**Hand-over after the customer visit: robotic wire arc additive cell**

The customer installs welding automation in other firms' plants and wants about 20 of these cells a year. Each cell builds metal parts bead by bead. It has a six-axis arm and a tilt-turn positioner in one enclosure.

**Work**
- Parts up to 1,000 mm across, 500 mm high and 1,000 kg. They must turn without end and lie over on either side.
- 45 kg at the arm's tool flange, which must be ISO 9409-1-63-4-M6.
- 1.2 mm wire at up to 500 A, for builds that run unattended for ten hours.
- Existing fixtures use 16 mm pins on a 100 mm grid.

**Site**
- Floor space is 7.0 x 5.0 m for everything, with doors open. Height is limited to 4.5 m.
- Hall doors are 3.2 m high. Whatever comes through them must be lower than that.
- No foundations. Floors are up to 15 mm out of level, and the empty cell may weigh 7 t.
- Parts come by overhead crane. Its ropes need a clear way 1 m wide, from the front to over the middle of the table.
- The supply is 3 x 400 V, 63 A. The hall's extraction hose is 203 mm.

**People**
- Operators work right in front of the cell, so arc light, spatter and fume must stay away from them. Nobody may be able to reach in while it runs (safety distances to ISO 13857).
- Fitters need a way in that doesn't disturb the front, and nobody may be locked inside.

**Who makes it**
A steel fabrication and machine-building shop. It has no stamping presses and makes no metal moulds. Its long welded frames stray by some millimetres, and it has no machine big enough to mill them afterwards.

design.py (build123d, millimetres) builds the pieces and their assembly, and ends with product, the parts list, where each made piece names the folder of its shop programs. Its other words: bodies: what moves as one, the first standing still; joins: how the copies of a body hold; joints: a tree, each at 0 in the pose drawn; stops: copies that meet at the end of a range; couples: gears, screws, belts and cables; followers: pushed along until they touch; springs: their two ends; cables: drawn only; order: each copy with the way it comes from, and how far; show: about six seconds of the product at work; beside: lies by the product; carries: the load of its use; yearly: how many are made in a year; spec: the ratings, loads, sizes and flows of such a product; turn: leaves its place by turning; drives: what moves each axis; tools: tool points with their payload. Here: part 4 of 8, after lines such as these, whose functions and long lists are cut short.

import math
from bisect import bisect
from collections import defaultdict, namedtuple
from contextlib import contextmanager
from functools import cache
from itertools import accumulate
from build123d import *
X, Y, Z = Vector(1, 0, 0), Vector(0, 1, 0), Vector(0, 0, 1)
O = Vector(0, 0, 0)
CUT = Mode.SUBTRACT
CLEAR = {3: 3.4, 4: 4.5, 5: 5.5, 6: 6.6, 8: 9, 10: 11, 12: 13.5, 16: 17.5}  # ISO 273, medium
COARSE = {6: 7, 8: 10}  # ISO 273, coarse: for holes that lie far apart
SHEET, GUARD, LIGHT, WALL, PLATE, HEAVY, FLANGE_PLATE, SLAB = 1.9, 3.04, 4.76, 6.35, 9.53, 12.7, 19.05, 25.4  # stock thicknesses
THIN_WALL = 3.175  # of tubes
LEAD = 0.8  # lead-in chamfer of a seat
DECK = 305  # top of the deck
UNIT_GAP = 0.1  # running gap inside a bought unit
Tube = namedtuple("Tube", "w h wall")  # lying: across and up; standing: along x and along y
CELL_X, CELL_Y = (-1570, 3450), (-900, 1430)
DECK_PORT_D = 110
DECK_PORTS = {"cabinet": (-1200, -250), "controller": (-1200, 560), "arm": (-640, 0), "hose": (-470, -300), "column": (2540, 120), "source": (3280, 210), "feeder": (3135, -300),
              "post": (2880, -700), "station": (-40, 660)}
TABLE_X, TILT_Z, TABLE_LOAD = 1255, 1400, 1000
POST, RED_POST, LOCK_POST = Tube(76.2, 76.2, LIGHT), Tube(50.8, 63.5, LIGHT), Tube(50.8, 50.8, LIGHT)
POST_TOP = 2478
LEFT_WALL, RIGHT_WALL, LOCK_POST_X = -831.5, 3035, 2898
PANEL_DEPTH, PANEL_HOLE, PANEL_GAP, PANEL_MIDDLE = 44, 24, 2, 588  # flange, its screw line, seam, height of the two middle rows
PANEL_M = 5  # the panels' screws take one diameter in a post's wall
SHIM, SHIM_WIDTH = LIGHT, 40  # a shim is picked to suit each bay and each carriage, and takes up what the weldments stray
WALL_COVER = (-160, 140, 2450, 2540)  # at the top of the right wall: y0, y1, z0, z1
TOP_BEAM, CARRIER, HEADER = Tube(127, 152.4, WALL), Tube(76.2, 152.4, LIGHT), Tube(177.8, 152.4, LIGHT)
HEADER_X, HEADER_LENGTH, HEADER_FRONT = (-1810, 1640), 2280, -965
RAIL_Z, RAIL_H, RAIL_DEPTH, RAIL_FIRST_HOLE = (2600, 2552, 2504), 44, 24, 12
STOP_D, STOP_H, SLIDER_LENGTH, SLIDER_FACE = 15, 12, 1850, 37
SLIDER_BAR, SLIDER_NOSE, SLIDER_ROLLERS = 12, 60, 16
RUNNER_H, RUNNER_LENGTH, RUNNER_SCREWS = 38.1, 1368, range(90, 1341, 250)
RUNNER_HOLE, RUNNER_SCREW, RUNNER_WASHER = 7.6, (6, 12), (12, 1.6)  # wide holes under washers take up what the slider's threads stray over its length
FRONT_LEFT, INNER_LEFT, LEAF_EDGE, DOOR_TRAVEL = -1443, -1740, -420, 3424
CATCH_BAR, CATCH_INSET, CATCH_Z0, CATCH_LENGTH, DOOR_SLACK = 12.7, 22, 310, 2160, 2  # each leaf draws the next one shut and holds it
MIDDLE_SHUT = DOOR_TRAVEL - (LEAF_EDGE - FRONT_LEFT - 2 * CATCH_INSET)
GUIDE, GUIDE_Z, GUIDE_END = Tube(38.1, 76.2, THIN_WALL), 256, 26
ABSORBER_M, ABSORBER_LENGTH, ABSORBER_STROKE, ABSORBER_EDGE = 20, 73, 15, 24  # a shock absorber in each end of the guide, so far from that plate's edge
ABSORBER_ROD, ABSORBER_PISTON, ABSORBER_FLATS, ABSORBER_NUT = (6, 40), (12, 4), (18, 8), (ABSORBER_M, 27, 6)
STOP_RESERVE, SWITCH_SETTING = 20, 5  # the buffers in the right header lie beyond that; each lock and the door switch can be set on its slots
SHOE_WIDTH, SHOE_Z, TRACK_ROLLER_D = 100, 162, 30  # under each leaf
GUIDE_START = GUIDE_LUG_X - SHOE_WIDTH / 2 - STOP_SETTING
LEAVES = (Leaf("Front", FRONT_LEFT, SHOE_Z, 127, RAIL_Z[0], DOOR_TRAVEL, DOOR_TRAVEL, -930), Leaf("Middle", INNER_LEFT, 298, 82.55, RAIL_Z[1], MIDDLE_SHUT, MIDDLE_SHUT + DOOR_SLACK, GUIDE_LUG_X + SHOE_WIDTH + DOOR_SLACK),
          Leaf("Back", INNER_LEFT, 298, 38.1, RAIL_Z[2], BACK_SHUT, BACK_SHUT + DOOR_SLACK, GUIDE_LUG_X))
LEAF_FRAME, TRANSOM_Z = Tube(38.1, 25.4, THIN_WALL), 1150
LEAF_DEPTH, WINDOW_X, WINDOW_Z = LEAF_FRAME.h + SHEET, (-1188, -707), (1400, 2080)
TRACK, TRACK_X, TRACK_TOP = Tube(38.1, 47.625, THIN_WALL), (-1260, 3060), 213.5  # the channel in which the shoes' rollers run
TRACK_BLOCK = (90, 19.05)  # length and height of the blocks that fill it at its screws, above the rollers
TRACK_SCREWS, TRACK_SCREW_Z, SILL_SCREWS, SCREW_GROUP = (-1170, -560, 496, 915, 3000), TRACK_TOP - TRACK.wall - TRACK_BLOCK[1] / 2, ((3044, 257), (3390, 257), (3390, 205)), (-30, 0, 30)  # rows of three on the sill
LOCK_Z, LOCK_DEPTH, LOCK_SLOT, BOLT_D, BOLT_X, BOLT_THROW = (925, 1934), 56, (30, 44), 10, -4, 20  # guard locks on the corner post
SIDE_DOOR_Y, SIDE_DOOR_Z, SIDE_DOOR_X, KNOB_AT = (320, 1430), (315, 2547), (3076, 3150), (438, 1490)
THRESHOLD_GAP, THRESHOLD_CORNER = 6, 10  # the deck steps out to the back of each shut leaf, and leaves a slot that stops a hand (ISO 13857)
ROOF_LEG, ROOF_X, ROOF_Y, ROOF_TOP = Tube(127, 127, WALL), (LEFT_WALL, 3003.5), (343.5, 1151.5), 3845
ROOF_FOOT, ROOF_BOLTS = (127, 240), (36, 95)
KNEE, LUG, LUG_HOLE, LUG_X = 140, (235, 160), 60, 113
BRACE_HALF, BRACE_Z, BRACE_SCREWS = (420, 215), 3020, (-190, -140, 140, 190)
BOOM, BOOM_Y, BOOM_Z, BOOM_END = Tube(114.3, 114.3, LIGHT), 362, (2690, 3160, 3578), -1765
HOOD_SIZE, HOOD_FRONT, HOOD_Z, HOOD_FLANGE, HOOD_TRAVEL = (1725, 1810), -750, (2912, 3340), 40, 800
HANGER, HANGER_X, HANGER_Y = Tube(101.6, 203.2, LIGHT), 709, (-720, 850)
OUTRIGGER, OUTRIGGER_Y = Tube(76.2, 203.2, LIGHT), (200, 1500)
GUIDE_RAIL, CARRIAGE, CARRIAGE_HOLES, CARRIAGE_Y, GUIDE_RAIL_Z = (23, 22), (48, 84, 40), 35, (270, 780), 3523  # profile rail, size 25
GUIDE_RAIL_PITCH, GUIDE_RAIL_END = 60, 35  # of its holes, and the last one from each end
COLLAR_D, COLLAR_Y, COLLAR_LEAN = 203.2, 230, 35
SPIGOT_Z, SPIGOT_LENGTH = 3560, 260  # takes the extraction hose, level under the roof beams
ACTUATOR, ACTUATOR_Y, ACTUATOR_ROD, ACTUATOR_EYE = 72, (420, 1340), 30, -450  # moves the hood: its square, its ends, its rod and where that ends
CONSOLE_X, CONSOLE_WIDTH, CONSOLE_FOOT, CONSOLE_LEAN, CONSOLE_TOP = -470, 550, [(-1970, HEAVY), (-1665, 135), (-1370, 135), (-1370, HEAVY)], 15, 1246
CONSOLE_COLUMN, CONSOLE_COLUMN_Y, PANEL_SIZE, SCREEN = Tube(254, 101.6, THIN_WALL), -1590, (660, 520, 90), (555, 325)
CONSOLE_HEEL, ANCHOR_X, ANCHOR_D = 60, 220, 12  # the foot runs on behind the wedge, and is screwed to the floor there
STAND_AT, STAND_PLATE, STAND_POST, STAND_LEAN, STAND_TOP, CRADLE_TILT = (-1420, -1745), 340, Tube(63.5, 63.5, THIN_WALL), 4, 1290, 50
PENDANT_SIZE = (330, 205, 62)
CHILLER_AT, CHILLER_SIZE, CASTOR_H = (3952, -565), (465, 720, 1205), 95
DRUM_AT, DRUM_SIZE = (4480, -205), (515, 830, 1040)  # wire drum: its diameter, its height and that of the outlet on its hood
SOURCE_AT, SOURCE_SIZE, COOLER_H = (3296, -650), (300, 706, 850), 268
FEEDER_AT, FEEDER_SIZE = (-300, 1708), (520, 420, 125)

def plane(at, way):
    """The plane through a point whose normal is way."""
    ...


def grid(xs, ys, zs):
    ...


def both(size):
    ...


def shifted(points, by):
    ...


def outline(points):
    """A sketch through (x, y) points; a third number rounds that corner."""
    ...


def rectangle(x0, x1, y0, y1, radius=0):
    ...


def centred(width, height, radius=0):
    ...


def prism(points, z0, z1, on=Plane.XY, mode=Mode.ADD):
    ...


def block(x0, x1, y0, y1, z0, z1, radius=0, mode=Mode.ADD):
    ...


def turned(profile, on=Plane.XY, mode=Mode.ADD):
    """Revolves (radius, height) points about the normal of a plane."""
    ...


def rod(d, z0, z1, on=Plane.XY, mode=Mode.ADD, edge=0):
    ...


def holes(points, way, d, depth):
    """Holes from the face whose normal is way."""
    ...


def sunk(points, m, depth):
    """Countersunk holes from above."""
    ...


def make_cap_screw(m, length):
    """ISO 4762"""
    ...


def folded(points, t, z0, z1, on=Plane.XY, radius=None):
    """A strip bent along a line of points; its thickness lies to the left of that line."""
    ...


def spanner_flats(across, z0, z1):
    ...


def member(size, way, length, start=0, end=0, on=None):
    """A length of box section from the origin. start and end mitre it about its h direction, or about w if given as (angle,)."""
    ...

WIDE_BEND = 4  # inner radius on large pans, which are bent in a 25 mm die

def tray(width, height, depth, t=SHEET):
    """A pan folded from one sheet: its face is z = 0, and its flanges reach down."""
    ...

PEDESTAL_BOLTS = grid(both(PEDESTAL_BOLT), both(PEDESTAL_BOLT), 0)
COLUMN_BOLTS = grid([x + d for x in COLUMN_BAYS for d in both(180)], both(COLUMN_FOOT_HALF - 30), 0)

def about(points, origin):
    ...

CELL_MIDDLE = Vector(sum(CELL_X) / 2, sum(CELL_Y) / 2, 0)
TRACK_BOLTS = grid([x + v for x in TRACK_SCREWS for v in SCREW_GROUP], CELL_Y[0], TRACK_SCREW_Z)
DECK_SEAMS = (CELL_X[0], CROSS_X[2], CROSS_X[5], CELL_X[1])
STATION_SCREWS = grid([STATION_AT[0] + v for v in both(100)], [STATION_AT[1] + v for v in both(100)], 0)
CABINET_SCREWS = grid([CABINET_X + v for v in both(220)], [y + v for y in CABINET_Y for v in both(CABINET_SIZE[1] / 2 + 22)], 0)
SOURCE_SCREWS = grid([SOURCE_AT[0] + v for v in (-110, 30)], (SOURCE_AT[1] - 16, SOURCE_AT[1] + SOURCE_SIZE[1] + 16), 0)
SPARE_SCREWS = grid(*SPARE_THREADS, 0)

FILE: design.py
def threshold():
    """The corners of the deck's front edge, from left to right: a step behind each shut leaf, which begins beyond the edge of the leaf before."""
    ends = [GUIDE_END + HEAVY + THRESHOLD_GAP, *(LEAF_EDGE + leaf.travel + 2 * THRESHOLD_GAP for leaf in LEAVES[:0:-1]), RIGHT_WALL + RED_POST.w / 2]
    fronts = [CELL_Y[0], *(leaf_middle(leaf).Y + LEAF_DEPTH + THRESHOLD_GAP for leaf in LEAVES[::-1]), CELL_Y[0]]
    return [(x, y, THRESHOLD_CORNER if y == min(pair) else 4) for x, pair in zip(ends, zip(fronts, fronts[1:])) for y in pair]


def deck_plate(k):
    """The origin is the middle of the plate's top."""
    x0, x1 = DECK_SEAMS[k:k + 2]
    middle = Vector((x0 + x1) / 2, CELL_MIDDLE.Y, 0)
    front_at = lambda x: [CELL_Y[0], *(p[1] for p in threshold() if p[0] < x)][-1]
    prism(about([(x0, front_at(x0)), *(p for p in threshold() if x0 < p[0] < x1), (x1, front_at(x1)), (x1, CELL_Y[1]), (x0, CELL_Y[1])], tuple(middle)), -LIGHT, 0)
    for points, d in ((PEDESTAL_BOLTS + COLUMN_BOLTS, 20), ([Vector(*p, 0) for p in DECK_PORTS.values()], DECK_PORT_D), (STATION_SCREWS + CABINET_SCREWS + SOURCE_SCREWS, CLEAR[8]),
                      ([Vector(RIGHT_WALL, DOOR_POST_Y, 0)], LOCK_WIRE_D), (SPARE_SCREWS, 6)):
        if mine := [p - middle for p in points if x0 < p.X < x1]:
            holes(mine, Z, d, LIGHT)


def make_left_deck():
    with BuildPart() as deck:
        deck_plate(0)
    return deck.part


def make_middle_deck():
    with BuildPart() as deck:
        deck_plate(1)
    return deck.part


def make_right_deck():
    with BuildPart() as deck:
        deck_plate(2)
    return deck.part


# ================================================================ walls
POST_H = POST_TOP - DECK
PANEL_END = (POST_H - 2 * PANEL_MIDDLE - 5 * PANEL_GAP) / 2
ROW_HEIGHTS = (PANEL_END, PANEL_MIDDLE, PANEL_MIDDLE, PANEL_END)
ROW_Z = [sum(ROW_HEIGHTS[:k]) + (k + 1) * PANEL_GAP + h / 2 for k, h in enumerate(ROW_HEIGHTS)]  # middles, above the deck
PANEL_SCREW = 160  # above and below the middle of a row
POST_HOLES = [z + v for z in ROW_Z for v in both(PANEL_SCREW)]
TALL_HOLES = [POST_HOLES[k] - POST_H / 2 for k in (0, 3, 4, 7)]
FRONT_WALL, BACK_WALL, END_WALL = CELL_Y[0] + POST.w / 2, CELL_Y[1] - POST.w / 2, CELL_X[0] + POST.w / 2
WALL_PITCH = (RIGHT_WALL - LEFT_WALL) / 3
PANEL_WIDTH, TALL_WIDTH, BAY_WIDTH = (pitch - POST.w - SHIM for pitch in (WALL_PITCH, (BACK_WALL - FRONT_WALL) / 2, LEFT_WALL - END_WALL))
RED_POST_Y = CELL_Y[0] + RED_POST.h / 2
DOOR_POST_Y = CELL_Y[0] + RED_POST.h + PANEL_WIDTH + SHIM + POST.w / 2
RIGHT_PANEL_Y = CELL_Y[0] + RED_POST.h + PANEL_WIDTH / 2
LOCK_POST_Y = CELL_Y[0] + CARRIER.w - LOCK_POST.h / 2
FEEDER_SCREWS = grid([FEEDER_AT[0] - RIGHT_PANEL_Y + v for v in both(200)], [FEEDER_AT[1] - DECK - ROW_Z[2] + v for v in both(160)], 0)
STOP_BUTTON_Z, CATCH_Z = 1350, 1300
SIDE_LOCK = Vector(RIGHT_WALL + 10, DOOR_POST_Y + POST.h / 2, KNOB_AT[1])  # on the door post, behind the knob
LOCK_WIRE_Z, LOCK_WIRE_D, POST_ENTRY_Z = -30, 12, 420  # the locks are wired through their post


def make_post():
    """Tapped on all four sides, so that every post is the same."""
    with BuildPart() as post:
        member(POST, Z, POST_H)
        for way in (X, Y, -X, -Y):
            holes([way * (POST.w / 2) + Z * z for z in POST_HOLES], way, PANEL_M, POST.wall)
    return post.part


def make_door_post():
    with BuildPart() as post:
        member(POST, Z, POST_H)
        holes(grid(0, -POST.h / 2, POST_HOLES), -Y, PANEL_M, POST.wall)
        holes(grid(POST.w / 2, 0, [CATCH_Z + v - DECK for v in both(60)]), X, 6, POST.wall)
        lock = SIDE_LOCK - Vector(RIGHT_WALL, DOOR_POST_Y, DECK)
        holes(shifted(grid(0, 0, both(60)), lock), Y, 6, POST.wall)
        holes([lock + Z * LOCK_WIRE_Z], Y, LOCK_WIRE_D, POST.wall)
    return post.part


def make_corner_post():
    with BuildPart() as post:
        member(RED_POST, Z, POST_H)
        holes(grid(0, RED_POST.h / 2, POST_HOLES), Y, PANEL_M, RED_POST.wall)
        holes(grid(0, -RED_POST.h / 2, [z + v - DECK for z in LOCK_Z for v in both(60)]), -Y, 6, RED_POST.wall)
        holes(grid(0, -RED_POST.h / 2, [z + v - DECK for z in LOCK_Z for v in both(LOCK_WIRE_Z)]), -Y, LOCK_WIRE_D, RED_POST.wall)
        holes([Vector(-RED_POST.w / 2, 0, POST_ENTRY_Z - DECK)], -X, LOCK_WIRE_D, RED_POST.wall)
    return post.part


def make_lock_post():
    with BuildPart() as post:
        member(LOCK_POST, Z, POST_H)
        holes(grid(0, LOCK_POST.h / 2, [STOP_BUTTON_Z + v - DECK for v in both(52)]), Y, 6, LOCK_POST.wall)
    return post.part


def panel(width, height, screws):
    tray(width, height, PANEL_DEPTH)
    for side in (-1, 1):
        holes(grid(side * width / 2, screws, -PANEL_HOLE), X * side, PANEL_M + 1.6, SHEET)


def make_panel_shim():
    with BuildPart() as strip:
        prism(centred(SHIM_WIDTH, POST_H - 2 * PANEL_GAP), 0, SHIM)
        holes(grid(0, [z - POST_H / 2 for z in POST_HOLES], 0), -Z, PANEL_M + 1.6, SHIM)
    return strip.part


def make_wall_panel():
    with BuildPart() as pan:
        panel(PANEL_WIDTH, PANEL_MIDDLE, both(PANEL_SCREW))
    return pan.part


def make_low_panel():
    with BuildPart() as pan:
        panel(PANEL_WIDTH, PANEL_END, both(PANEL_SCREW))
    return pan.part


def make_feeder_panel():
    with BuildPart() as pan:
        panel(PANEL_WIDTH, PANEL_MIDDLE, both(PANEL_SCREW))
        holes(FEEDER_SCREWS, Z, CLEAR[8], SHEET)
    return pan.part


def make_tall_panel():
    with BuildPart() as pan:
        panel(TALL_WIDTH, POST_H - 2 * PANEL_GAP, TALL_HOLES)
    return pan.part


def make_bay_panel():
    with BuildPart() as pan:
        panel(BAY_WIDTH, POST_H - 2 * PANEL_GAP, TALL_HOLES)
    return pan.part


VENT, VENT_AT = (620, 270, 130), (-300, 2200)  # air inlet on the left wall: along, up, out; its middle
VENT_LAND = 25  # of the panel, inside the hood's rim
INLET_PANEL = Vector(LEFT_WALL, (FRONT_WALL + CELL_MIDDLE.Y - SHIM) / 2, DECK + POST_H / 2)  # its middle


def make_inlet_panel():
    """A tall panel with the opening behind the inlet hood."""
    with BuildPart() as pan:
        panel(TALL_WIDTH, POST_H - 2 * PANEL_GAP, TALL_HOLES)
        prism(centred(VENT[0] - 2 * VENT_LAND, VENT[1] - 2 * VENT_LAND, 20), -SHEET, 0, Plane((VENT_AT[0] - INLET_PANEL.Y, VENT_AT[1] - INLET_PANEL.Z, 0)), CUT)
    return pan.part


def make_inlet_hood():
    with BuildPart() as hood:
        tray(*VENT)
        for k in range(5):
            block(*both(240), 36 * k - 78, 36 * k - 66, -SHEET, 0, 5, CUT)
    return hood.part


BEAM_Z = POST_TOP + TOP_BEAM.h / 2
BEAM_TOP = POST_TOP + TOP_BEAM.h
HEADER_Y, HEADER_Z = HEADER_FRONT + HEADER.w / 2, BEAM_TOP + HEADER.h / 2
BEAM_START = CELL_Y[0] + CARRIER.w
TOP_BEAM_X = (CELL_X[0] + TOP_BEAM.w / 2, *ROOF_X)
WALL_COVER_SCREWS = grid(ROOF_X[1] + TOP_BEAM.w / 2, (WALL_COVER[0] + 25, WALL_COVER[1] - 25), WALL_COVER[3] - 25)
WALL_COVER_FRAME = Plane((WALL_COVER_SCREWS[0].X, WALL_COVER[0], WALL_COVER[2]), Y, X)


def make_top_beam():
    with BuildPart() as beam:
        member(TOP_BEAM, Y, CELL_Y[1] - CELL_Y[0] - 2 * CARRIER.w)
        holes(shifted(WALL_COVER_SCREWS, -Vector(ROOF_X[1], BEAM_START, BEAM_Z)), X, 6, TOP_BEAM.wall)
    return beam.part


def make_wall_cover():
    with BuildPart() as cover:
        prism(rectangle(0, WALL_COVER[1] - WALL_COVER[0], 0, WALL_COVER[3] - WALL_COVER[2], 4), 0, GUARD)
        holes([WALL_COVER_FRAME.to_local_coords(p) for p in WALL_COVER_SCREWS], -Z, CLEAR[6], GUARD)
    return cover.part


def make_back_beam():
    with BuildPart() as beam:
        member(CARRIER, X, RIGHT_WALL + POST.w / 2 - CELL_X[0])
    return beam.part


LAMP_X, LAMP_LENGTH, STRIP_X, TERMINAL_X = 400, 750, (107, 873), 1140  # along the right header; the left one has its lamp as far from its other end
TERMINAL_BOX, TERMINAL_SCREW = (110, 64, 55), 68  # under the right header: along, across and down
TARGET_X = LEAF_EDGE - SHEET - LEAF_FRAME.w / 2  # on the leading stile of the middle leaf
SWITCH_X = round(TARGET_X + MIDDLE_SHUT) - HEADER_X[1]  # opposite the target when the doors are shut
SLIDER_START = HEADER_X[0] + RAIL_FIRST_HOLE + STOP_D / 2
FAR_HOLES = [SLIDER_START + SLIDER_LENGTH + leaf.travel + STOP_RESERVE + STOP_D / 2 - HEADER_X[1] for leaf in LEAVES[:2]]  # for the stops of the two leaves that reach the right header
RAIL_HOLES = (RAIL_FIRST_HOLE, 70, 460, FAR_HOLES[1], 1390, FAR_HOLES[0], HEADER_LENGTH - 70, HEADER_LENGTH - RAIL_FIRST_HOLE)
TARGET, TARGET_SCREW = (30, 36, 12), 11  # the coded magnet on the middle leaf
SWITCH_REACH = SLIDER_FACE + LEAVES[1].runner - LEAF_DEPTH - TARGET[2] - 6
LAMPS = (HEADER_X[1] + LAMP_X, HEADER_X[0] + HEADER_LENGTH - LAMP_X)


def make_rail_carrier():
    front = -CARRIER.w / 2
    with BuildPart() as carrier:
        member(CARRIER, X, HEADER_LENGTH)
        holes(grid(RAIL_HOLES, front, [z - BEAM_Z for z in RAIL_Z]), -Y, 6, CARRIER.wall)
        holes(grid([SWITCH_X + v for v in both(70)], front, RAIL_Z[2] - BEAM_Z), -Y, 6, CARRIER.wall)
        holes(grid([x + v for x in (LAMP_X, HEADER_LENGTH - LAMP_X) for v in both(LAMP_LENGTH / 2 - 15)], 0, -CARRIER.h / 2), -Z, 6, CARRIER.wall)
        holes(grid([TERMINAL_X + v for v in both(TERMINAL_SCREW)], 0, -CARRIER.h / 2), -Z, 6, CARRIER.wall)
    return carrier.part


STRIP_Z = 52
STRIP_SCREWS = (STRIP_X[0] + 40, STRIP_X[1] - 40)


def make_header():
    with BuildPart() as header:
        member(HEADER, X, HEADER_LENGTH)
        holes(grid(STRIP_SCREWS, -HEADER.w / 2, STRIP_Z), -Y, 6, HEADER.wall)
    return header.part


def end_cap(size):
    prism(centred(size.w - size.wall, size.h - size.wall, 1.5 * size.wall), 0, GUARD)


def make_header_cap():
    with BuildPart() as cap:
        end_cap(HEADER)
    return cap.part


def make_carrier_cap():
    with BuildPart() as cap:
        end_cap(CARRIER)
    return cap.part


def make_bar_lamp(length, width, height):
    with BuildPart() as lamp:
        block(*both(length / 2), *both(width / 2), 0, 4, 4)
        prism(rectangle(*both(width / 2), 2, height, 1.5), *both(length / 2 - 55), Plane.YZ)
        holes(grid(both(LAMP_LENGTH / 2 - 15 if length == LAMP_LENGTH else length / 2 - 40), 0, 0), -Z, CLEAR[6], 4)
    return lamp.part


def fixing_slots(points, depth):
    """For M6 screws; they let a switch be set along x."""
    with BuildSketch(mode=Mode.PRIVATE) as slots:
        with Locations(*points):
            SlotCenterToCenter(2 * SWITCH_SETTING, CLEAR[6])
    prism(slots.sketch, 0, depth, mode=CUT)


def make_door_switch():
    with BuildPart() as switch:
        block(*both(85), *both(15), 0, 4, 4)
        block(*both(58), *both(15), 0, SWITCH_REACH, 4)
        fixing_slots(grid(both(70), 0, 0), 4)
    return switch.part


def make_terminal_box():
    """Its back is z = 0. The door switch and each lamp have their own terminals in it."""
    w, d, h = TERMINAL_BOX
    with BuildPart() as box:
        block(*both(TERMINAL_SCREW + 12), *both(14), 0, 4, 4)
        block(*both(w / 2), *both(d / 2), 0, h - 12, 8)
        block(*both(w / 2 - 1), *both(d / 2 - 1), h - 12, h, 7)  # lid
        holes(grid(both(TERMINAL_SCREW), 0, 0), -Z, CLEAR[6], 4)
    return box.part


def make_switch_target():
    with BuildPart() as target:
        prism(centred(*TARGET[:2], 3), 0, TARGET[2])
        holes(grid(0, both(TARGET_SCREW), 0), -Z, CLEAR[4], TARGET[2])
        holes(grid(0, both(TARGET_SCREW), TARGET[2]), Z, 8, 5)
    return target.part


# ================================================================ doors: a rail's back is z = 0 and y points up
RAIL_BACK, RAIL_WALL, RAIL_MOUTH = 6, 5, 20
RAIL_SECTION = [(y * side, z) for side, order in ((1, 1), (-1, -1)) for y, z in [(RAIL_H / 2, 0), (RAIL_H / 2, RAIL_DEPTH), (RAIL_MOUTH / 2, RAIL_DEPTH), (RAIL_MOUTH / 2, RAIL_DEPTH - RAIL_WALL),
                                                                                   (RAIL_H / 2 - RAIL_WALL, RAIL_DEPTH - RAIL_WALL), (RAIL_H / 2 - RAIL_WALL, RAIL_BACK)][::order]]


def make_door_rail():
    with BuildPart() as rail:
        prism(RAIL_SECTION, 0, HEADER_LENGTH, Plane.YZ)
        sunk(grid(RAIL_HOLES, 0, RAIL_BACK), 6, RAIL_BACK)
    return rail.part


def make_slider():
    """A bar on edge, stiff enough to carry a leaf over the gap between the headers. It runs on tyred rollers, side rollers steer it, and its tapered noses find the next rail."""
    r, low, high = RAIL_H / 2 - RAIL_WALL - 0.1, RAIL_BACK + 0.1, RAIL_DEPTH - RAIL_WALL - 0.1
    middle, first = (low + high) / 2, SLIDER_NOSE + 20
    pitch = (SLIDER_LENGTH - 2 * first) / (SLIDER_ROLLERS - 1)
    with BuildPart() as slider:
        block(SLIDER_NOSE, SLIDER_LENGTH - SLIDER_NOSE, *both(RAIL_H / 2), SLIDER_FACE - SLIDER_BAR, SLIDER_FACE)
        block(SLIDER_NOSE, SLIDER_LENGTH - SLIDER_NOSE, *both(RAIL_MOUTH / 2 - 2), low + 1, SLIDER_FACE - SLIDER_BAR)
        for tip, root in ((0, SLIDER_NOSE), (SLIDER_LENGTH, SLIDER_LENGTH - SLIDER_NOSE)):
            loft([Plane((x, 0, middle), Y, X) * outline(centred(*size)) for x, size in ((tip, (10, 4)), (root, (2 * r - 1, high - low - 0.4)))], ruled=True)
        with Locations(*((first + k * pitch, 0, middle) for k in range(SLIDER_ROLLERS))):
            Cylinder(r, high - low)
        with Locations(*((first + (k + 0.5) * pitch, 0, middle) for k in range(0, SLIDER_ROLLERS, 2))):
            Cylinder((high - low) / 2, 2 * r - 2, rotation=(90, 0, 0))
        holes(grid(RUNNER_SCREWS, 0, SLIDER_FACE), Z, 6, 12)
    return slider.part


def make_end_stop():
    with BuildPart() as stop:
        turned([(0, -14), (3, -14), (3, 0), (STOP_D / 2, 0), (STOP_D / 2, STOP_H, 1.5), (0, STOP_H)])
    return stop.part


def leaf_middle(leaf):
    return Vector((leaf.left + LEAF_EDGE) / 2, CELL_Y[0] - SLIDER_FACE - leaf.runner, (leaf.bottom + leaf.rail - RUNNER_H / 2) / 2)


def leaf_pan(leaf):
    middle = leaf_middle(leaf)
    tray(LEAF_EDGE - leaf.left, 2 * (middle.Z - leaf.bottom), LEAF_DEPTH)
    block(*(x - middle.X for x in WINDOW_X), *(z - middle.Z for z in WINDOW_Z), -SHEET, 0, 8, CUT)


def make_front_leaf():
    with BuildPart() as pan:
        leaf_pan(LEAVES[0])
    return pan.part


def make_middle_leaf():
    with BuildPart() as pan:
        leaf_pan(LEAVES[1])
    return pan.part


def make_back_leaf():
    with BuildPart() as pan:
        leaf_pan(LEAVES[2])
    return pan.part


def stile_ends(leaf):
    """Inside the pan's bends."""
    return leaf.bottom + SHEET + WIDE_BEND, leaf.rail - RUNNER_H / 2 - SHEET - WIDE_BEND


def stile(leaf):
    low, high = stile_ends(leaf)
    member(LEAF_FRAME, Z, high - low)
    if leaf.name == "Middle":
        holes(grid(0, LEAF_FRAME.h / 2, [RAIL_Z[2] + v - low for v in both(TARGET_SCREW)]), Y, 4, LEAF_FRAME.wall)


def make_front_stile():
    with BuildPart() as bar:
        stile(LEAVES[0])
    return bar.part


def make_middle_stile():
    with BuildPart() as bar:
        stile(LEAVES[1])
    return bar.part


def make_back_stile():
    with BuildPart() as bar:
        stile(LEAVES[2])
    return bar.part


def transom(leaf):
    member(Tube(LEAF_FRAME.h, LEAF_FRAME.w, LEAF_FRAME.wall), X, LEAF_EDGE - leaf.left - 2 * (SHEET + LEAF_FRAME.w))


def make_short_transom():
    with BuildPart() as bar:
        transom(LEAVES[0])
    return bar.part


def make_long_transom():
    with BuildPart() as bar:
        transom(LEAVES[1])
    return bar.part


def make_catch_bar():
    with BuildPart() as bar:
        prism(centred(CATCH_BAR, CATCH_BAR), 0, CATCH_LENGTH)
    return bar.part


def make_window():
    with BuildPart() as pane:
        prism(centred(WINDOW_X[1] - WINDOW_X[0] + 50, WINDOW_Z[1] - WINDOW_Z[0] + 50, 10), -3, 0)
    return pane.part


def runner(leaf):
    member(Tube(leaf.runner, RUNNER_H, THIN_WALL), X, RUNNER_LENGTH)
    holes(grid(RUNNER_SCREWS, leaf.runner / 2, 0), Y, RUNNER_HOLE, THIN_WALL)
    holes(grid(RUNNER_SCREWS, -leaf.runner / 2, 0), -Y, 14, THIN_WALL)


def make_front_runner():
    with BuildPart() as bar:
        runner(LEAVES[0])
    return bar.part


def make_middle_runner():
    with BuildPart() as bar:
        runner(LEAVES[1])
    return bar.part


def make_back_runner():
    with BuildPart() as bar:
        runner(LEAVES[2])
    return bar.part


def make_runner_screw():
    """ISO 10644, a cap screw with a captive washer; the washer bears on z = 0."""
    d, thickness = RUNNER_WASHER
    with BuildPart() as screw:
        rod(d, 0, thickness)
        with Locations(Z * thickness):
            add(make_cap_screw(*RUNNER_SCREW))
    return screw.part


JAMB_X, JAMB_Z, JAMB_BAR = (LEFT_WALL, -530), (GUIDE_Z + GUIDE.h / 2, POST_TOP), Tube(31.75, 31.75, THIN_WALL)
RETURN_Y, RETURN_Z = (leaf_middle(LEAVES[0]).Y + 8, CELL_Y[0] + 1), (DECK + 5, POST_TOP - 28)
BOLT_LENGTH = 25


def make_door_jamb():
    """Closes the gap beside the shut back leaf; its lower left corner is the origin, and y points up."""
    with BuildPart() as jamb:
        prism(rectangle(0, JAMB_X[1] - JAMB_X[0], 0, JAMB_Z[1] - JAMB_Z[0]), 0, WALL)
    return jamb.part


def make_jamb_bar():
    with BuildPart() as bar:
        member(JAMB_BAR, Z, JAMB_Z[1] - JAMB_Z[0])
    return bar.part


def make_leaf_return():
    """Closes the gap between the front leaf's edge and the corner post, and pushes the other leaves open."""
    with BuildPart() as strip:
        prism(centred(RETURN_Y[1] - RETURN_Y[0], RETURN_Z[1] - RETURN_Z[0], 3), 0, GUARD)
    return strip.part


def tongue(reach, root=()):
    """The lock's bolt slides sideways through its slot, so far from its root. root: the corners of a wider foot."""
    side = [*(root or [(0, 24)]), (reach + 6, 24), (reach + 17, 13, 4)]
    prism([(x, -y, *r) for x, y, *r in side] + side[::-1], *both(LIGHT / 2))
    with BuildSketch(mode=Mode.PRIVATE) as slot:
        with Locations((reach, 0)):
            SlotOverall(BOLT_D + 12, BOLT_D + 4, rotation=90)
    prism(slot.sketch, *both(LIGHT), mode=CUT)


def make_lock_tongue():
    with BuildPart() as plate:
        tongue(RIGHT_WALL + BOLT_X - LEAF_EDGE - GUARD - DOOR_TRAVEL)
    return plate.part


def make_side_tongue():
    """Welded inside the side door, with a long seam."""
    with BuildPart() as plate:
        tongue(SIDE_DOOR_X[1] - SHEET - SIDE_LOCK.X + BOLT_X, [(0, 75), (10, 75, 4), (60, 24, 20)])
    return plate.part


def make_guard_lock():
    """Its back is z = 0 and y points up; the slot has a funnel toward the door."""
    near, far = LOCK_SLOT
    with BuildPart() as lock:
        block(*both(22), *both(74), 0, 4, 4)
        block(*both(22), *both(48), 0, LOCK_DEPTH, 4)
        prism([(-22, near - 4), (-14, near), (17, near), (17, far), (-14, far), (-22, far + 4)], *both(30), Plane.XZ, CUT)
        rod(BOLT_D + UNIT_GAP, near - BOLT_LENGTH, near + BOLT_THROW, Plane(X * BOLT_X), CUT)
        fixing_slots(grid(0, both(60), 0), 4)
    return lock.part


def make_lock_bolt():
    """Drawn back, in the lock's coordinates."""
    with BuildPart() as bolt:
        rod(BOLT_D, LOCK_SLOT[0] - BOLT_LENGTH, LOCK_SLOT[0], Plane(X * BOLT_X), edge=1)
    return bolt.part


def make_door_guide():
    with BuildPart() as guide:
        member(GUIDE, X, GUIDE_END - GUIDE_START)
    return guide.part


SHOE_INSET = 10  # of a shoe's leg, behind the face of its leaf
ABSORBER_Y = leaf_middle(LEAVES[2]).Y + SHOE_INSET + PLATE / 2


def make_guide_end():
    """Closes the guide, and stands out in front of it to carry a shock absorber for the back leaf's shoe."""
    with BuildPart() as end:
        prism(rectangle(ABSORBER_Y - CELL_Y[0] - ABSORBER_EDGE, 0, *both(GUIDE.h / 2), 4), 0, HEAVY)
        holes([X * (ABSORBER_Y - CELL_Y[0])], -Z, ABSORBER_M, HEAVY)
    return end.part


def absorber_piston(gap=0, stroke=0, mode=Mode.ADD):
    (d, length), (bore, width) = ABSORBER_ROD, ABSORBER_PISTON
    rod(d + gap, 0, length, mode=mode)
    rod(bore + gap, length - width - stroke, length, mode=mode)


def make_shock_absorber():
    """It is threaded from end to end, and its stop face is z = 0."""
    with BuildPart() as body:
        rod(ABSORBER_M, 0, ABSORBER_LENGTH, edge=LEAD)
        spanner_flats(ABSORBER_FLATS[0], ABSORBER_LENGTH - ABSORBER_FLATS[1], ABSORBER_LENGTH)
        absorber_piston(UNIT_GAP, ABSORBER_STROKE, CUT)
    return body.part


def make_absorber_rod():
    """Its tip is z = 0."""
    with BuildPart() as piston:
        absorber_piston()
    return piston.part


TRACK_Y = CELL_Y[0] - TRACK.w / 2


def make_floor_track():
    """Its back is z = 0; it is fitted with its mouth down, so that no spatter lies in it."""
    length, inner = TRACK_X[1] - TRACK_X[0], TRACK.w / 2 - TRACK.wall
    with BuildPart() as track:
        block(0, length, *both(TRACK.w / 2), 0, TRACK.h)
        block(0, length, *both(inner), TRACK.wall, TRACK.h, mode=CUT)
        holes(grid([p.X - TRACK_X[0] for p in TRACK_BOLTS], TRACK.w / 2, TRACK_TOP - TRACK_SCREW_Z), Y, COARSE[8], TRACK.w)
    return track.part


def make_track_block():
    """Takes the clamping force of three screws from one flange of the track to the other."""
    length, height = TRACK_BLOCK
    with BuildPart() as bar:
        block(*both(length / 2), *both(TRACK.w / 2 - TRACK.wall), *both(height / 2))
        holes(grid(SCREW_GROUP, TRACK.w / 2, 0), Y, COARSE[8], TRACK.w)
    return bar.part


def shoe(leaf):
    """Reaches from the foot of a leaf under the track; the origin is the seat of its roller."""
    face, toe = leaf_middle(leaf).Y - TRACK_Y, TRACK.w / 2 - 4
    if leaf.bottom > SHOE_Z:
        folded([(face + SHOE_INSET, leaf.bottom - SHOE_Z), (face + SHOE_INSET, -PLATE), (toe, -PLATE)], PLATE, *both(SHOE_WIDTH / 2), Plane.YZ)
    else:
        block(*both(SHOE_WIDTH / 2), face + 6, toe, -PLATE, 0, 4)
    holes([O], Z, CLEAR[10], PLATE)


def make_front_shoe():
    with BuildPart() as strap:
        shoe(LEAVES[0])
    return strap.part


def make_middle_shoe():
    with BuildPart() as strap:
        shoe(LEAVES[1])
    return strap.part


def make_guide_lug():
    """The back leaf's shoe, which also stops it at both ends of the guide."""
    with BuildPart() as lug:
        shoe(LEAVES[2])
    return lug.part


def make_track_roller():
    with BuildPart() as roller:
        turned([(0, 0), (10, 0), (10, 6), (TRACK_ROLLER_D / 2, 6, 1.5), (TRACK_ROLLER_D / 2, 22, 1.5), (0, 22)])
        holes([O], -Z, 10, 18)
    return roller.part


SIDE_DOOR = Vector(SIDE_DOOR_X[1], sum(SIDE_DOOR_Y) / 2, sum(SIDE_DOOR_Z) / 2)
HINGE_D, HINGE_LENGTH, HINGE_Z = 20, 70, (650, 2200)
HINGE = Vector(SIDE_DOOR_X[0] - 1.5, SIDE_DOOR_Y[1] + HINGE_D / 2, 0)


def make_side_door():
    with BuildPart() as door:
        tray(SIDE_DOOR_Y[1] - SIDE_DOOR_Y[0], SIDE_DOOR_Z[1] - SIDE_DOOR_Z[0], SIDE_DOOR_X[1] - SIDE_DOOR_X[0])
        holes([Vector(KNOB_AT[0] - SIDE_DOOR.Y, KNOB_AT[1] - SIDE_DOOR.Z, 0)], Z, CLEAR[8], SHEET)
    return door.part


def hinge_half(z0, z1, side):
    rod(HINGE_D - 0.4, z0, z1, edge=1)
    prism([(side * 2, -HINGE_D / 2), (side * 22, -HINGE_D / 2), (side * 22, 4 - HINGE_D / 2), (side * 2, 4)], z0 + 1, z1 - 1)


def make_hinge_pin_half():
    with BuildPart() as half:
        hinge_half(-HINGE_LENGTH, 0, -1)
        rod(11.9, -1, 45, edge=0.5)
    return half.part


def make_hinge_socket_half():
    with BuildPart() as half:
        hinge_half(0, HINGE_LENGTH, 1)
        rod(12, 0, 48, mode=CUT)
    return half.part


def make_door_catch():
    """A magnet that keeps the side door to while its lock is open. Its back is z = 0 and y points up."""
    with BuildPart() as catch:
        block(*both(18), *both(74), 0, 4, 4)
        block(*both(18), *both(48), 0, SIDE_DOOR_X[1] - SHEET - RIGHT_WALL - POST.w / 2, 4)
        holes(grid(0, both(60), 0), -Z, CLEAR[6], 4)
    return catch.part


def make_door_knob():
    with BuildPart() as knob:
        turned([(0, 0), (14, 0), (11, 20), (24, 30, 3), (24, 44, 5), (0, 44)])
        holes([O], -Z, 8, 18)
    return knob.part


# ================================================================ roof frame
LEG_FOOT = BEAM_TOP + FLANGE_PLATE + HEAVY
ROOF_UNDER, ROOF_BEAM_Z = ROOF_TOP - TOP_BEAM.h, ROOF_TOP - TOP_BEAM.h / 2
BRACE_HOLES = grid(both((ROOF_Y[1] - ROOF_Y[0]) / 2), BRACE_SCREWS, 0)


def make_roof_pad():
    """Welded on a top beam, for the threads of a leg's screws."""
    with BuildPart() as pad:
        prism(centred(*ROOF_FOOT, 8), 0, FLANGE_PLATE)
        holes(grid(both(ROOF_BOLTS[0]), both(ROOF_BOLTS[1]), 0), -Z, 10, FLANGE_PLATE)
    return pad.part


def make_roof_foot():
    with BuildPart() as foot:
        prism(centred(*ROOF_FOOT, 8), 0, HEAVY)
        holes(grid(both(ROOF_BOLTS[0]), both(ROOF_BOLTS[1]), 0), -Z, CLEAR[10], HEAVY)
    return foot.part


def make_roof_leg():
    with BuildPart() as leg:
        member(ROOF_LEG, Z, ROOF_TOP - GUARD - LEG_FOOT)
        holes(grid(ROOF_LEG.w / 2, 0, [BRACE_Z + z - LEG_FOOT for z in BRACE_SCREWS]), X, 10, ROOF_LEG.wall)
    return leg.part


def make_leg_cap():
    with BuildPart() as cap:
        end_cap(ROOF_LEG)
    return cap.part


def make_roof_beam():
    with BuildPart() as beam:
        member(TOP_BEAM, X, ROOF_X[1] - ROOF_X[0] - ROOF_LEG.w)
    return beam.part


def make_roof_tie():
    with BuildPart() as tie:
        member(TOP_BEAM, Y, ROOF_Y[1] - ROOF_Y[0] - ROOF_LEG.h)
    return tie.part


def make_knee():
    with BuildPart() as knee:
        prism([(12, 0), (KNEE, 0), (KNEE, -14), (14, -KNEE), (0, -KNEE), (0, -12)], *both(HEAVY / 2))
    return knee.part


def make_lifting_lug():
    w, h = LUG
    with BuildPart() as lug:
        prism([(0, 0), (w, 0), (w, h, 25), (w - 88, h, 30), (0, 10)], *both(FLANGE_PLATE / 2))
        rod(LUG_HOLE, *both(FLANGE_PLATE / 2), Plane((w - 52, h - 50, 0)), CUT)
    return lug.part


def make_cross_brace():
    a, b = BRACE_HALF
    quarter = [(a, b - 95), (a, b), (a - 75, b)]
    with BuildPart() as brace:
        prism([(150, 0, 45), *quarter, (0, 55, 190), *((-x, y) for x, y in quarter[::-1]), (-150, 0, 45), *((-x, -y) for x, y in quarter), (0, -55, 190), *((x, -y) for x, y in quarter[::-1])], 0, PLATE)
        holes(BRACE_HOLES, -Z, CLEAR[10], PLATE)
    return brace.part


BOOM_X = ROOF_X[0] - ROOF_LEG.w / 2 - BOOM.w / 2
BOOM_RISE = BOOM_Z[2] - BOOM_Z[1]


def make_boom_post():
    with BuildPart() as post:
        member(BOOM, Z, BOOM_Z[1] - BOOM_Z[0], 0, 22.5)
    return post.part


def make_boom_crank():
    with BuildPart() as crank:
        member(BOOM, Z, BOOM_RISE * math.sqrt(2), -22.5, 22.5)
    return crank.part


def make_boom_jib():
    with BuildPart() as jib:
        member(BOOM, Z, BOOM_X - BOOM_RISE - BOOM_END, -22.5, 0)
    return jib.part


# ================================================================ fume hood
HOOD_H = HOOD_Z[1] - HOOD_Z[0] - GUARD
HOOD = Vector(TABLE_X, HOOD_FRONT + HOOD_SIZE[1] / 2, HOOD_Z[1])  # the middle of its top
HANGER_Z = HOOD_Z[1] + HANGER.h / 2
OUTRIGGER_X = HANGER_X + HANGER.w / 2 + CARRIAGE[2] + SHIM + OUTRIGGER.w / 2
OUTRIGGER_Z = ROOF_UNDER - OUTRIGGER.h / 2
RAIL_SCREWS = range(HANGER_Y[0] + GUIDE_RAIL_END, HANGER_Y[1], GUIDE_RAIL_PITCH)
HOOD_STOPS = (CARRIAGE_Y[0] - CARRIAGE[1] / 2 - STOP_D / 2 - HOOD_TRAVEL, CARRIAGE_Y[1] + CARRIAGE[1] / 2 + STOP_D / 2)
BAFFLE_DROP, BAFFLE_GAP, BAFFLE_PITCH, BAFFLE_POST = 380, 110, 1100, Tube(50.8, 50.8, THIN_WALL)
COLLAR_LENGTH, COLLAR_MITRE = (SPIGOT_Z - HOOD.Z) / math.cos(math.radians(COLLAR_LEAN)), (90 - COLLAR_LEAN) / 2
ACTUATOR_AT = Vector(TABLE_X - OUTRIGGER_X, 0, OUTRIGGER_Z - OUTRIGGER.h / 2)  # under the left outrigger
ACTUATOR_SCREWS = grid(both(22), (ACTUATOR_Y[0] - 14, ACTUATOR_Y[1] + 14), 0)
ACTUATOR_AXIS = Plane(-Z * (ACTUATOR / 2), X, Y)


def make_hood_side():
    with BuildPart() as side:
        tray(HOOD_SIZE[1] - 8, HOOD_H, HOOD_FLANGE)
    return side.part


def make_hood_end():
    with BuildPart() as end:
        tray(HOOD_SIZE[0] - 2 * HOOD_FLANGE, HOOD_H, HOOD_FLANGE)
    return end.part


def make_hood_top():
    with BuildPart() as top:
        prism(centred(HOOD_SIZE[0] - 6, HOOD_SIZE[1] - 8, 4), -GUARD, 0)
        rod(COLLAR_D - 10, -GUARD, 0, Plane((0, COLLAR_Y - HOOD.Y, 0)), CUT)
    return top.part


def make_baffle():
    """Sparks strike it, and the fume is drawn round its edge."""
    with BuildPart() as baffle:
        tray(HOOD_SIZE[0] - 2 * BAFFLE_GAP, HOOD_SIZE[1] - 2 * BAFFLE_GAP, 30)
    return baffle.part


def make_baffle_post():
    with BuildPart() as post:
        member(BAFFLE_POST, Z, BAFFLE_DROP - GUARD - SHEET)
    return post.part


def duct(length, start, end):
    """Tube along z, with both ends mitred about x."""
    turned(rectangle(COLLAR_D / 2 - SHEET, COLLAR_D / 2, -COLLAR_D, length + COLLAR_D))
    for z, angle, keep in ((0, start, Keep.TOP), (length, end, Keep.BOTTOM)):
        split(bisect_by=Plane(Z * z, z_dir=Z.rotate(Axis.X, angle)), keep=keep)


def make_duct_collar():
    with BuildPart() as collar:
        duct(COLLAR_LENGTH, COLLAR_LEAN, -COLLAR_MITRE)
    return collar.part


def make_duct_spigot():
    with BuildPart() as spigot:
        duct(SPIGOT_LENGTH, COLLAR_MITRE, 0)
    return spigot.part


def make_hood_actuator():
    """Its back is z = 0, and it hangs down; y is the cell's."""
    with BuildPart() as actuator:
        prism(centred(ACTUATOR, ACTUATOR, 8), *ACTUATOR_Y, ACTUATOR_AXIS)
        block(*both(30), ACTUATOR_Y[0] - 26, ACTUATOR_Y[1] + 26, -6, 0, 4)
        rod(ACTUATOR_ROD + UNIT_GAP, ACTUATOR_Y[0], ACTUATOR_Y[1] - 10, ACTUATOR_AXIS, CUT)
        holes(ACTUATOR_SCREWS, Z, COARSE[6], 6)
    return actuator.part


def make_actuator_rod():
    with BuildPart() as piston:
        rod(ACTUATOR_ROD, ACTUATOR_EYE, ACTUATOR_Y[1] - HOOD_TRAVEL - 20, ACTUATOR_AXIS, edge=1)
        holes([ACTUATOR_AXIS.from_local_coords(Z * ACTUATOR_EYE)], -Y, 12, 26)
    return piston.part


def make_actuator_lug():
    """The rod's axis is the origin; the wide hole lets the rod find its place."""
    with BuildPart() as lug:
        reach = OUTRIGGER_X - HANGER_X - HANGER.w / 2
        prism([(reach, 30), (-26, 30, 12), (-26, -26, 12), (reach, -80)], 0, HEAVY)
        holes([O], -Z, 14.5, HEAVY)
    return lug.part

def make_carriage_shim():
    with BuildPart() as shim:
        prism(centred(CARRIAGE[1], CARRIAGE[0], 2), 0, SHIM)
        holes(grid(both(CARRIAGE_HOLES / 2), both(CARRIAGE_HOLES / 2), 0), -Z, CLEAR[6], SHIM)
    return shim.part


def make_hanger():
    with BuildPart() as hanger:
        member(HANGER, Y, HANGER_Y[1] - HANGER_Y[0])
        holes(grid(HANGER.w / 2, [y - HANGER_Y[0] for y in RAIL_SCREWS], GUIDE_RAIL_Z - HANGER_Z), X, 6, HANGER.wall)
    return hanger.part


def carriage_screws(y):
    return grid(0, [y + v for v in both(CARRIAGE_HOLES / 2)], [GUIDE_RAIL_Z + v for v in both(CARRIAGE_HOLES / 2)])


def outrigger(inner):
    member(OUTRIGGER, Y, OUTRIGGER_Y[1] - OUTRIGGER_Y[0], 0, (25,))
    points = shifted([p for y in CARRIAGE_Y for p in carriage_screws(y)], -Vector(0, OUTRIGGER_Y[0], OUTRIGGER_Z))
    holes(shifted(points, inner * (OUTRIGGER.w / 2)), inner, CLEAR[6], OUTRIGGER.wall)
    holes(shifted(points, -inner * (OUTRIGGER.w / 2)), -inner, 13, OUTRIGGER.wall + 0.5)


def make_left_outrigger():
    with BuildPart() as beam:
        outrigger(X)
        holes(shifted(ACTUATOR_SCREWS, -Vector(0, OUTRIGGER_Y[0], OUTRIGGER.h / 2)), -Z, 6, OUTRIGGER.wall)
    return beam.part


def make_right_outrigger():
    with BuildPart() as beam:
        outrigger(-X)
    return beam.part


def rail_section(gap):
    a, h = GUIDE_RAIL[0] / 2 + gap, GUIDE_RAIL[1] + gap
    side = [(a, 0), (a, 8), (a - 3, 11), (a - 3, 14), (a, 17), (a, h)]
    return side + [(-y, z) for y, z in side[::-1]]


def make_hood_rail():
    """Along x from the cell's y = 0; its foot is z = 0."""
    with BuildPart() as rail:
        prism(rail_section(0), *HANGER_Y, Plane.YZ)
        holes(grid(RAIL_SCREWS, 0, 0), -Z, 7, GUIDE_RAIL[1])
        holes(grid(RAIL_SCREWS, 0, GUIDE_RAIL[1]), Z, 11, 9)
        holes(grid(HOOD_STOPS, 0, GUIDE_RAIL[1]), Z, 6, 16)
    return rail.part


def make_hood_carriage():
    w, length, h = CARRIAGE
    with BuildPart() as carriage:
        block(*both(length / 2), *both(w / 2), 5.5, h, 2)
        prism(rail_section(0.03), *both(length / 2), Plane.YZ, CUT)
        holes(grid(both(CARRIAGE_HOLES / 2), both(CARRIAGE_HOLES / 2), h), Z, 6, 9)
    return carriage.part


# ================================================================ console and pendant stand
COLUMN_RISE = CONSOLE_TOP - CONSOLE_FOOT[1][1]
PANEL_AT = Vector(CONSOLE_X, CONSOLE_COLUMN_Y - COLUMN_RISE * math.tan(math.radians(CONSOLE_LEAN)), CONSOLE_TOP + LIGHT)  # the middle of the panel's underside
PANEL_SCREWS = grid(both(155), both(25), 0)
GROMMET_D, CONSOLE_PORT_Z = 36, 50
CONSOLE_LINE = about(CONSOLE_FOOT, (CONSOLE_COLUMN_Y, 0))
ANCHORS = grid(both(ANCHOR_X), CONSOLE_LINE[-1][0] + CONSOLE_HEEL / 2, HEAVY)


def make_console_foot():
    with BuildPart() as foot:
        prism(rectangle(*both(CONSOLE_WIDTH / 2), CONSOLE_LINE[0][0], CONSOLE_LINE[-1][0] + CONSOLE_HEEL, 4), 0, HEAVY)
        holes(ANCHORS, Z, CLEAR[ANCHOR_D], HEAVY)
    return foot.part


def make_floor_anchor():
    """The face that bears on the foot is z = 0."""
    with BuildPart() as anchor:
        rod(ANCHOR_D, -HEAVY, 1)
        rod(2 * ANCHOR_D, 0, 2.5)
        with BuildSketch(Plane.XY.offset(2.5)):
            RegularPolygon(8.5, 6, major_radius=False)
        extrude(amount=8)
    return anchor.part


def make_console_wedge():
    toe = (CONSOLE_LINE[0][0], HEAVY + LIGHT)
    with BuildPart() as wedge:
        folded([*CONSOLE_LINE[:0:-1], toe], LIGHT, *both(CONSOLE_WIDTH / 2 - GUARD), Plane.YZ)
        holes([Z * CONSOLE_LINE[1][1]], Z, 50, LIGHT)
        holes([Vector(0, CONSOLE_LINE[-1][0], CONSOLE_PORT_Z)], Y, GROMMET_D, LIGHT)
    return wedge.part


def make_grommet(hole, wall, bore):
    with BuildPart() as grommet:
        turned([(bore / 2, -wall), (hole / 2 + 0.2, -wall), (hole / 2 + 0.2, 0), (hole / 2 + 4, 0), (hole / 2 + 4, 3, 2), (bore / 2, 3)])
    return grommet.part


def make_console_cheek():
    line = CONSOLE_LINE
    with BuildPart() as cheek:
        prism([line[0], line[3], (*line[2], 10), line[1], (line[0][0], HEAVY + LIGHT)], 0, GUARD)
    return cheek.part


def make_console_column():
    with BuildPart() as column:
        member(CONSOLE_COLUMN, Z, COLUMN_RISE / math.cos(math.radians(CONSOLE_LEAN)), (-CONSOLE_LEAN,), (-CONSOLE_LEAN,))
    return column.part


def make_console_plate():
    with BuildPart() as plate:
        prism(centred(350, 116, 10), 0, LIGHT)
        holes(PANEL_SCREWS, -Z, CLEAR[8], LIGHT)
        holes([O], -Z, 50, LIGHT)
    return plate.part


# the operator panel: the middle of its underside is the origin, and it looks toward -y
PANEL_FACE = Plane.XZ.offset(PANEL_SIZE[2] / 2)
SCREEN_Z, BUTTON_Z = 312, 52
BUTTONS_X, PANEL_STOP_X = (-280, 20, 80, 140, 200), 268


def make_operator_panel():
    w, h, d = PANEL_SIZE
    with BuildPart() as frame:
        prism(rectangle(*both(w / 2), 0, h, 14), *both(d / 2), Plane.XZ)
        prism(rectangle(*both(SCREEN[0] / 2), SCREEN_Z - SCREEN[1] / 2, SCREEN_Z + SCREEN[1] / 2), -4, 0, PANEL_FACE, CUT)
        prism(rectangle(*both(w / 2), 104, 107), -2, 0, PANEL_FACE, CUT)
        for side in (-1, 1):  # grab rails
            rod(30, 0, h, Plane((side * (w / 2 + 48), -d / 2 + 10, 0)), edge=3)
            for z in (55, h - 55):
                rod(22, w / 2 - 5, w / 2 + 48, plane(Vector(0, 14 - d / 2, z), X * side))
        holes(PANEL_SCREWS, -Z, 8, 16)
        holes([Vector(PANEL_STOP_X, -d / 2, BUTTON_Z)], -Y, 22, 40)
    return frame.part


def make_panel_screen():
    with BuildPart() as screen:
        prism(rectangle(*both(SCREEN[0] / 2), SCREEN_Z - SCREEN[1] / 2, SCREEN_Z + SCREEN[1] / 2), -4, -1, PANEL_FACE)
    return screen.part


def make_panel_button():
    with BuildPart() as button:
        turned([(0, 0), (17, 0), (17, 9), (13, 11), (13, 14, 2), (0, 14)])
    return button.part


def make_stop_button():
    """Mushroom head for a 22 mm hole, two normally closed contacts."""
    with BuildPart() as button:
        turned([(0, -30), (11, -30), (11, 2), (14, 2), (14, 18), (20, 20), (20, 32, 6), (0, 34)])
    return button.part


def make_stop_label():
    with BuildPart() as label:
        turned(rectangle(11, 30, 0, 2))
    return label.part


def make_stop_case():
    with BuildPart() as case:
        block(*both(36), *both(38), 0, 60, 8)
        block(*both(14), *both(64), 0, 4, 4)
        holes(grid(0, both(52), 0), -Z, CLEAR[6], 4)
        holes([Z * 60], Z, 22, 40)
    return case.part


STAND_FOOT_Y = -60  # the post stands in front of the plate's middle
STAND_LENGTH = (STAND_TOP - PLATE) / math.cos(math.radians(STAND_LEAN))
KNOB_HEIGHT = 990


def make_stand_plate():
    with BuildPart() as plate:
        prism(centred(STAND_PLATE, STAND_PLATE, 25), 0, PLATE)
    return plate.part


def make_stand_post():
    with BuildPart() as post:
        member(STAND_POST, Z, STAND_LENGTH, (STAND_LEAN,), (CRADLE_TILT + STAND_LEAN,))
        holes([Vector(-STAND_POST.w / 2, 0, KNOB_HEIGHT)], -X, 8, STAND_POST.wall)
    return post.part


def make_stand_gusset():
    """Its x runs back from the foot of the post."""
    with BuildPart() as gusset:
        prism([(-22, 0), (210, 0), (210, 14), (46, 270), (-4, 270)], 0, LIGHT)
    return gusset.part


def make_cradle():
    """The pendant lies on z = 0 and stands on the lip."""
    low = -PENDANT_SIZE[1] / 2
    with BuildPart() as cradle:
        folded([(70, 0), (low, 0), (low, 45)], GUARD, *both(90), Plane.YZ)
    return cradle.part


def make_hook_knob():
    """The pendant's cable is hung up on it."""
    with BuildPart() as knob:
        turned([(0, -8), (4, -8), (4, 0), (9, 0), (9, 22), (20, 26), (20, 40, 4), (0, 40)])
    return knob.part


def make_pendant():
    w, h, d = PENDANT_SIZE
    with BuildPart() as pendant:
        prism([(-w / 2, -h / 2, 40), (w / 2, -h / 2, 30), (w / 2, h / 2, 30), (-w / 2, h / 2, 40)], 0, d)
        fillet(pendant.edges().group_by(Axis.Z)[-1], 12)
        fillet(pendant.edges().group_by(Axis.Z)[0], 6)
        block(-135, 45, -62, 72, d - 2, d, 6, CUT)  # screen
        block(60, 148, -80, 84, d - 4, d, 8, CUT)
        holes([Vector(0, h / 2, 28)], Y, 22, 40)
    return pendant.part


def make_pendant_keys():
    d = PENDANT_SIZE[2]
    with BuildPart() as keys:
        block(60, 148, -80, 84, d - 4, d + 1, 8)
        turned([(0, d), (17, d), (9, d + 14), (14, d + 30, 5), (0, d + 32)], Plane((104, 10, 0)))
        for x in (80, 104, 128):
            for y in (-60, -36, 62):
                block(x - 8, x + 8, y - 8, y + 8, d, d + 3, 3)
    return keys.part


# ================================================================ units that are bought complete; the middle of the lower front edge is the origin
GRILLE_Z = ((150, 480), (545, 865))
GRILLE_HALF = 172


def make_chiller_case():
    w, d, h = CHILLER_SIZE
    with BuildPart() as case:
        prism([(0, CASTOR_H), (d, CASTOR_H), (d, h, 12), (95, h, 20), (0, h - 75, 20)], *both(w / 2), Plane.YZ)
        prism(rectangle(*both(w / 2), 122, 888), -14, 0, Plane.XZ, CUT)  # the grille's seat
        prism(rectangle(*both(GRILLE_HALF), GRILLE_Z[0][0], GRILLE_Z[1][1]), -24, 0, Plane.XZ, CUT)
        prism(rectangle(-135, -90, 945, 1090, 10), -6, 0, Plane.XZ, CUT)  # level window
        rod(80, h - 5, h + 14, Plane((-100, 190, 0)), edge=4)  # filler cap
        prism(rectangle(150, d - 30, CASTOR_H + 30, h - 60, 10), w / 2 - 1.5, w / 2, Plane.YZ, CUT)
    return case.part


def make_chiller_grille():
    w = CHILLER_SIZE[0]
    with BuildPart() as grille:
        prism(rectangle(*both(w / 2), 122, 888), -14, 0, Plane.XZ)
        with BuildSketch(Plane.XZ):
            for low, high in GRILLE_Z:
                with Locations((0, (low + high) / 2)):
                    with GridLocations(2 * GRILLE_HALF / 3, (high - low) / 11, 3, 11):
                        Rectangle(2 * GRILLE_HALF / 3 - 7, (high - low) / 11 - 6)
        extrude(amount=-14, mode=CUT)
    return grille.part


def make_chiller_condenser():
    with BuildPart() as condenser:
        prism(rectangle(*both(GRILLE_HALF), GRILLE_Z[0][0], GRILLE_Z[1][1]), -24, -15, Plane.XZ)
    return condenser.part


def make_chiller_display():
    h = CHILLER_SIZE[2]
    slope = Plane(origin=(0, 47.5, h - 37.5), x_dir=X, z_dir=(0, -75, 95))
    with BuildPart() as display:
        prism(rectangle(90, 160, -22, 22, 4), 0, 3, slope)
    return display.part


def make_wire_drum():
    """The conduit leaves from the top of its hood."""
    d, height, outlet = DRUM_SIZE
    with BuildPart() as drum:
        turned([(0, 0), (d / 2, 0), (d / 2, height), (d / 2 - 12, height), (30, outlet - 30), (16, outlet - 30), (16, outlet), (0, outlet)])
    return drum.part


def make_castor():
    with BuildPart() as castor:
        block(-32, 32, -32, 32, CASTOR_H - 5, CASTOR_H, 6)
        prism([(-26, CASTOR_H - 4), (26, CASTOR_H - 4), (34, 34, 12), (2, 24, 8)], -22, 22, Plane.YZ)
        rod(72, -16, 16, plane(Vector(0, 18, 36), X), edge=4)
    return castor.part


def louvres(half, z0, count, pitch):
    with BuildSketch(Plane.XZ, mode=Mode.PRIVATE) as slots:
        with Locations(*((0, z0 + k * pitch) for k in range(count))):
            Rectangle(2 * half, 0.45 * pitch)
    extrude(slots.sketch, -12, mode=CUT)


SOURCE_SIDE = 6  # dark side sheets


def make_cooler():
    w, d, _ = SOURCE_SIZE
    with BuildPart() as cooler:
        block(*both(w / 2 - SOURCE_SIDE), 40, d, 0, COOLER_H, 10)
        block(*both(w / 2), 0, 70, 0, COOLER_H, 22)
        block(-130, 50, -30, d + 30, 0, 5, 6)
        louvres(105, 35, 5, 22)
        prism(rectangle(*both(118), 158, 240, 20), -10, 0, Plane.XZ, CUT)
        holes(shifted(SOURCE_SCREWS, -Vector(*SOURCE_AT, 0)), -Z, CLEAR[8], 5)
    return cooler.part


def make_cooler_panel():
    with BuildPart() as front:
        prism(rectangle(*both(118), 158, 240, 20), -10, -4, Plane.XZ)
        for x in (-70, 70):
            rod(36, -5, 14, plane(Vector(x, 0, 199), -Y), edge=3)
    return front.part


def make_source_case():
    w, d, h = SOURCE_SIZE
    with BuildPart() as case:
        block(*both(w / 2 - SOURCE_SIDE), 40, d, COOLER_H, h - 20, 10)
        prism(rectangle(*both(w / 2), COOLER_H, h, 30), -70, 0, Plane.XZ)
        for side in (-1, 1):  # carrying rails
            rod(34, 60, d, plane(Vector(side * (w / 2 - 24), 0, h - 18), Y), edge=4)
        louvres(105, COOLER_H + 45, 9, 25)
        prism(rectangle(*both(118), 565, 785, 16), -10, 0, Plane.XZ, CUT)
    return case.part


def make_source_panel():
    with BuildPart() as front:
        prism(rectangle(*both(118), 565, 785, 16), -10, -3, Plane.XZ)
        prism(rectangle(-85, 35, 640, 745, 4), -5, -3, Plane.XZ, CUT)
        rod(44, -4, 16, plane(Vector(72, 0, 650), -Y), edge=3)
        for x in (-70, -20, 30):
            rod(20, -4, 2, plane(Vector(x, 0, 600), -Y))
    return front.part


def make_source_side():
    """In the unit's y and z."""
    _, d, h = SOURCE_SIZE
    with BuildPart() as side:
        prism(rectangle(75, d - 15, 10, h - 95, 12), *both(SOURCE_SIDE / 2))
    return side.part


def make_source_module():
    """The robot interface, on the source's right side."""
    w = SOURCE_SIZE[0]
    with BuildPart() as module:
        prism(rectangle(250, 620, 310, 715, 20), w / 2, w / 2 + 45, Plane.YZ)
    return module.part


def make_feeder_body():
    """Its back is z = 0 and y points up."""
    w, h, d = FEEDER_SIZE
    with BuildPart() as body:
        block(*both(w / 2 - 6), *both(h / 2 - 6), 0, d - 30, 20)
        block(-112, 140, 6 - h / 2, 68, d - 31, d - 8, 16)
        for y in (-90, -20, 50):
            rod(44, w / 2 - 10, w / 2 + 22, plane(Vector(0, y, 48), -X), edge=4)
        holes(grid(both(200), both(160), 0), -Z, 8, 16)
    return body.part


def make_feeder_lid():
    w, h, d = FEEDER_SIZE
    with BuildPart() as lid:
        block(*both(w / 2), *both(h / 2), d - 30, d, 26)
        chamfer(lid.edges().group_by(Axis.Z)[-1], 12)
        block(-114, 142, -h, 70, d - 30, d, 18, CUT)
    return lid.part
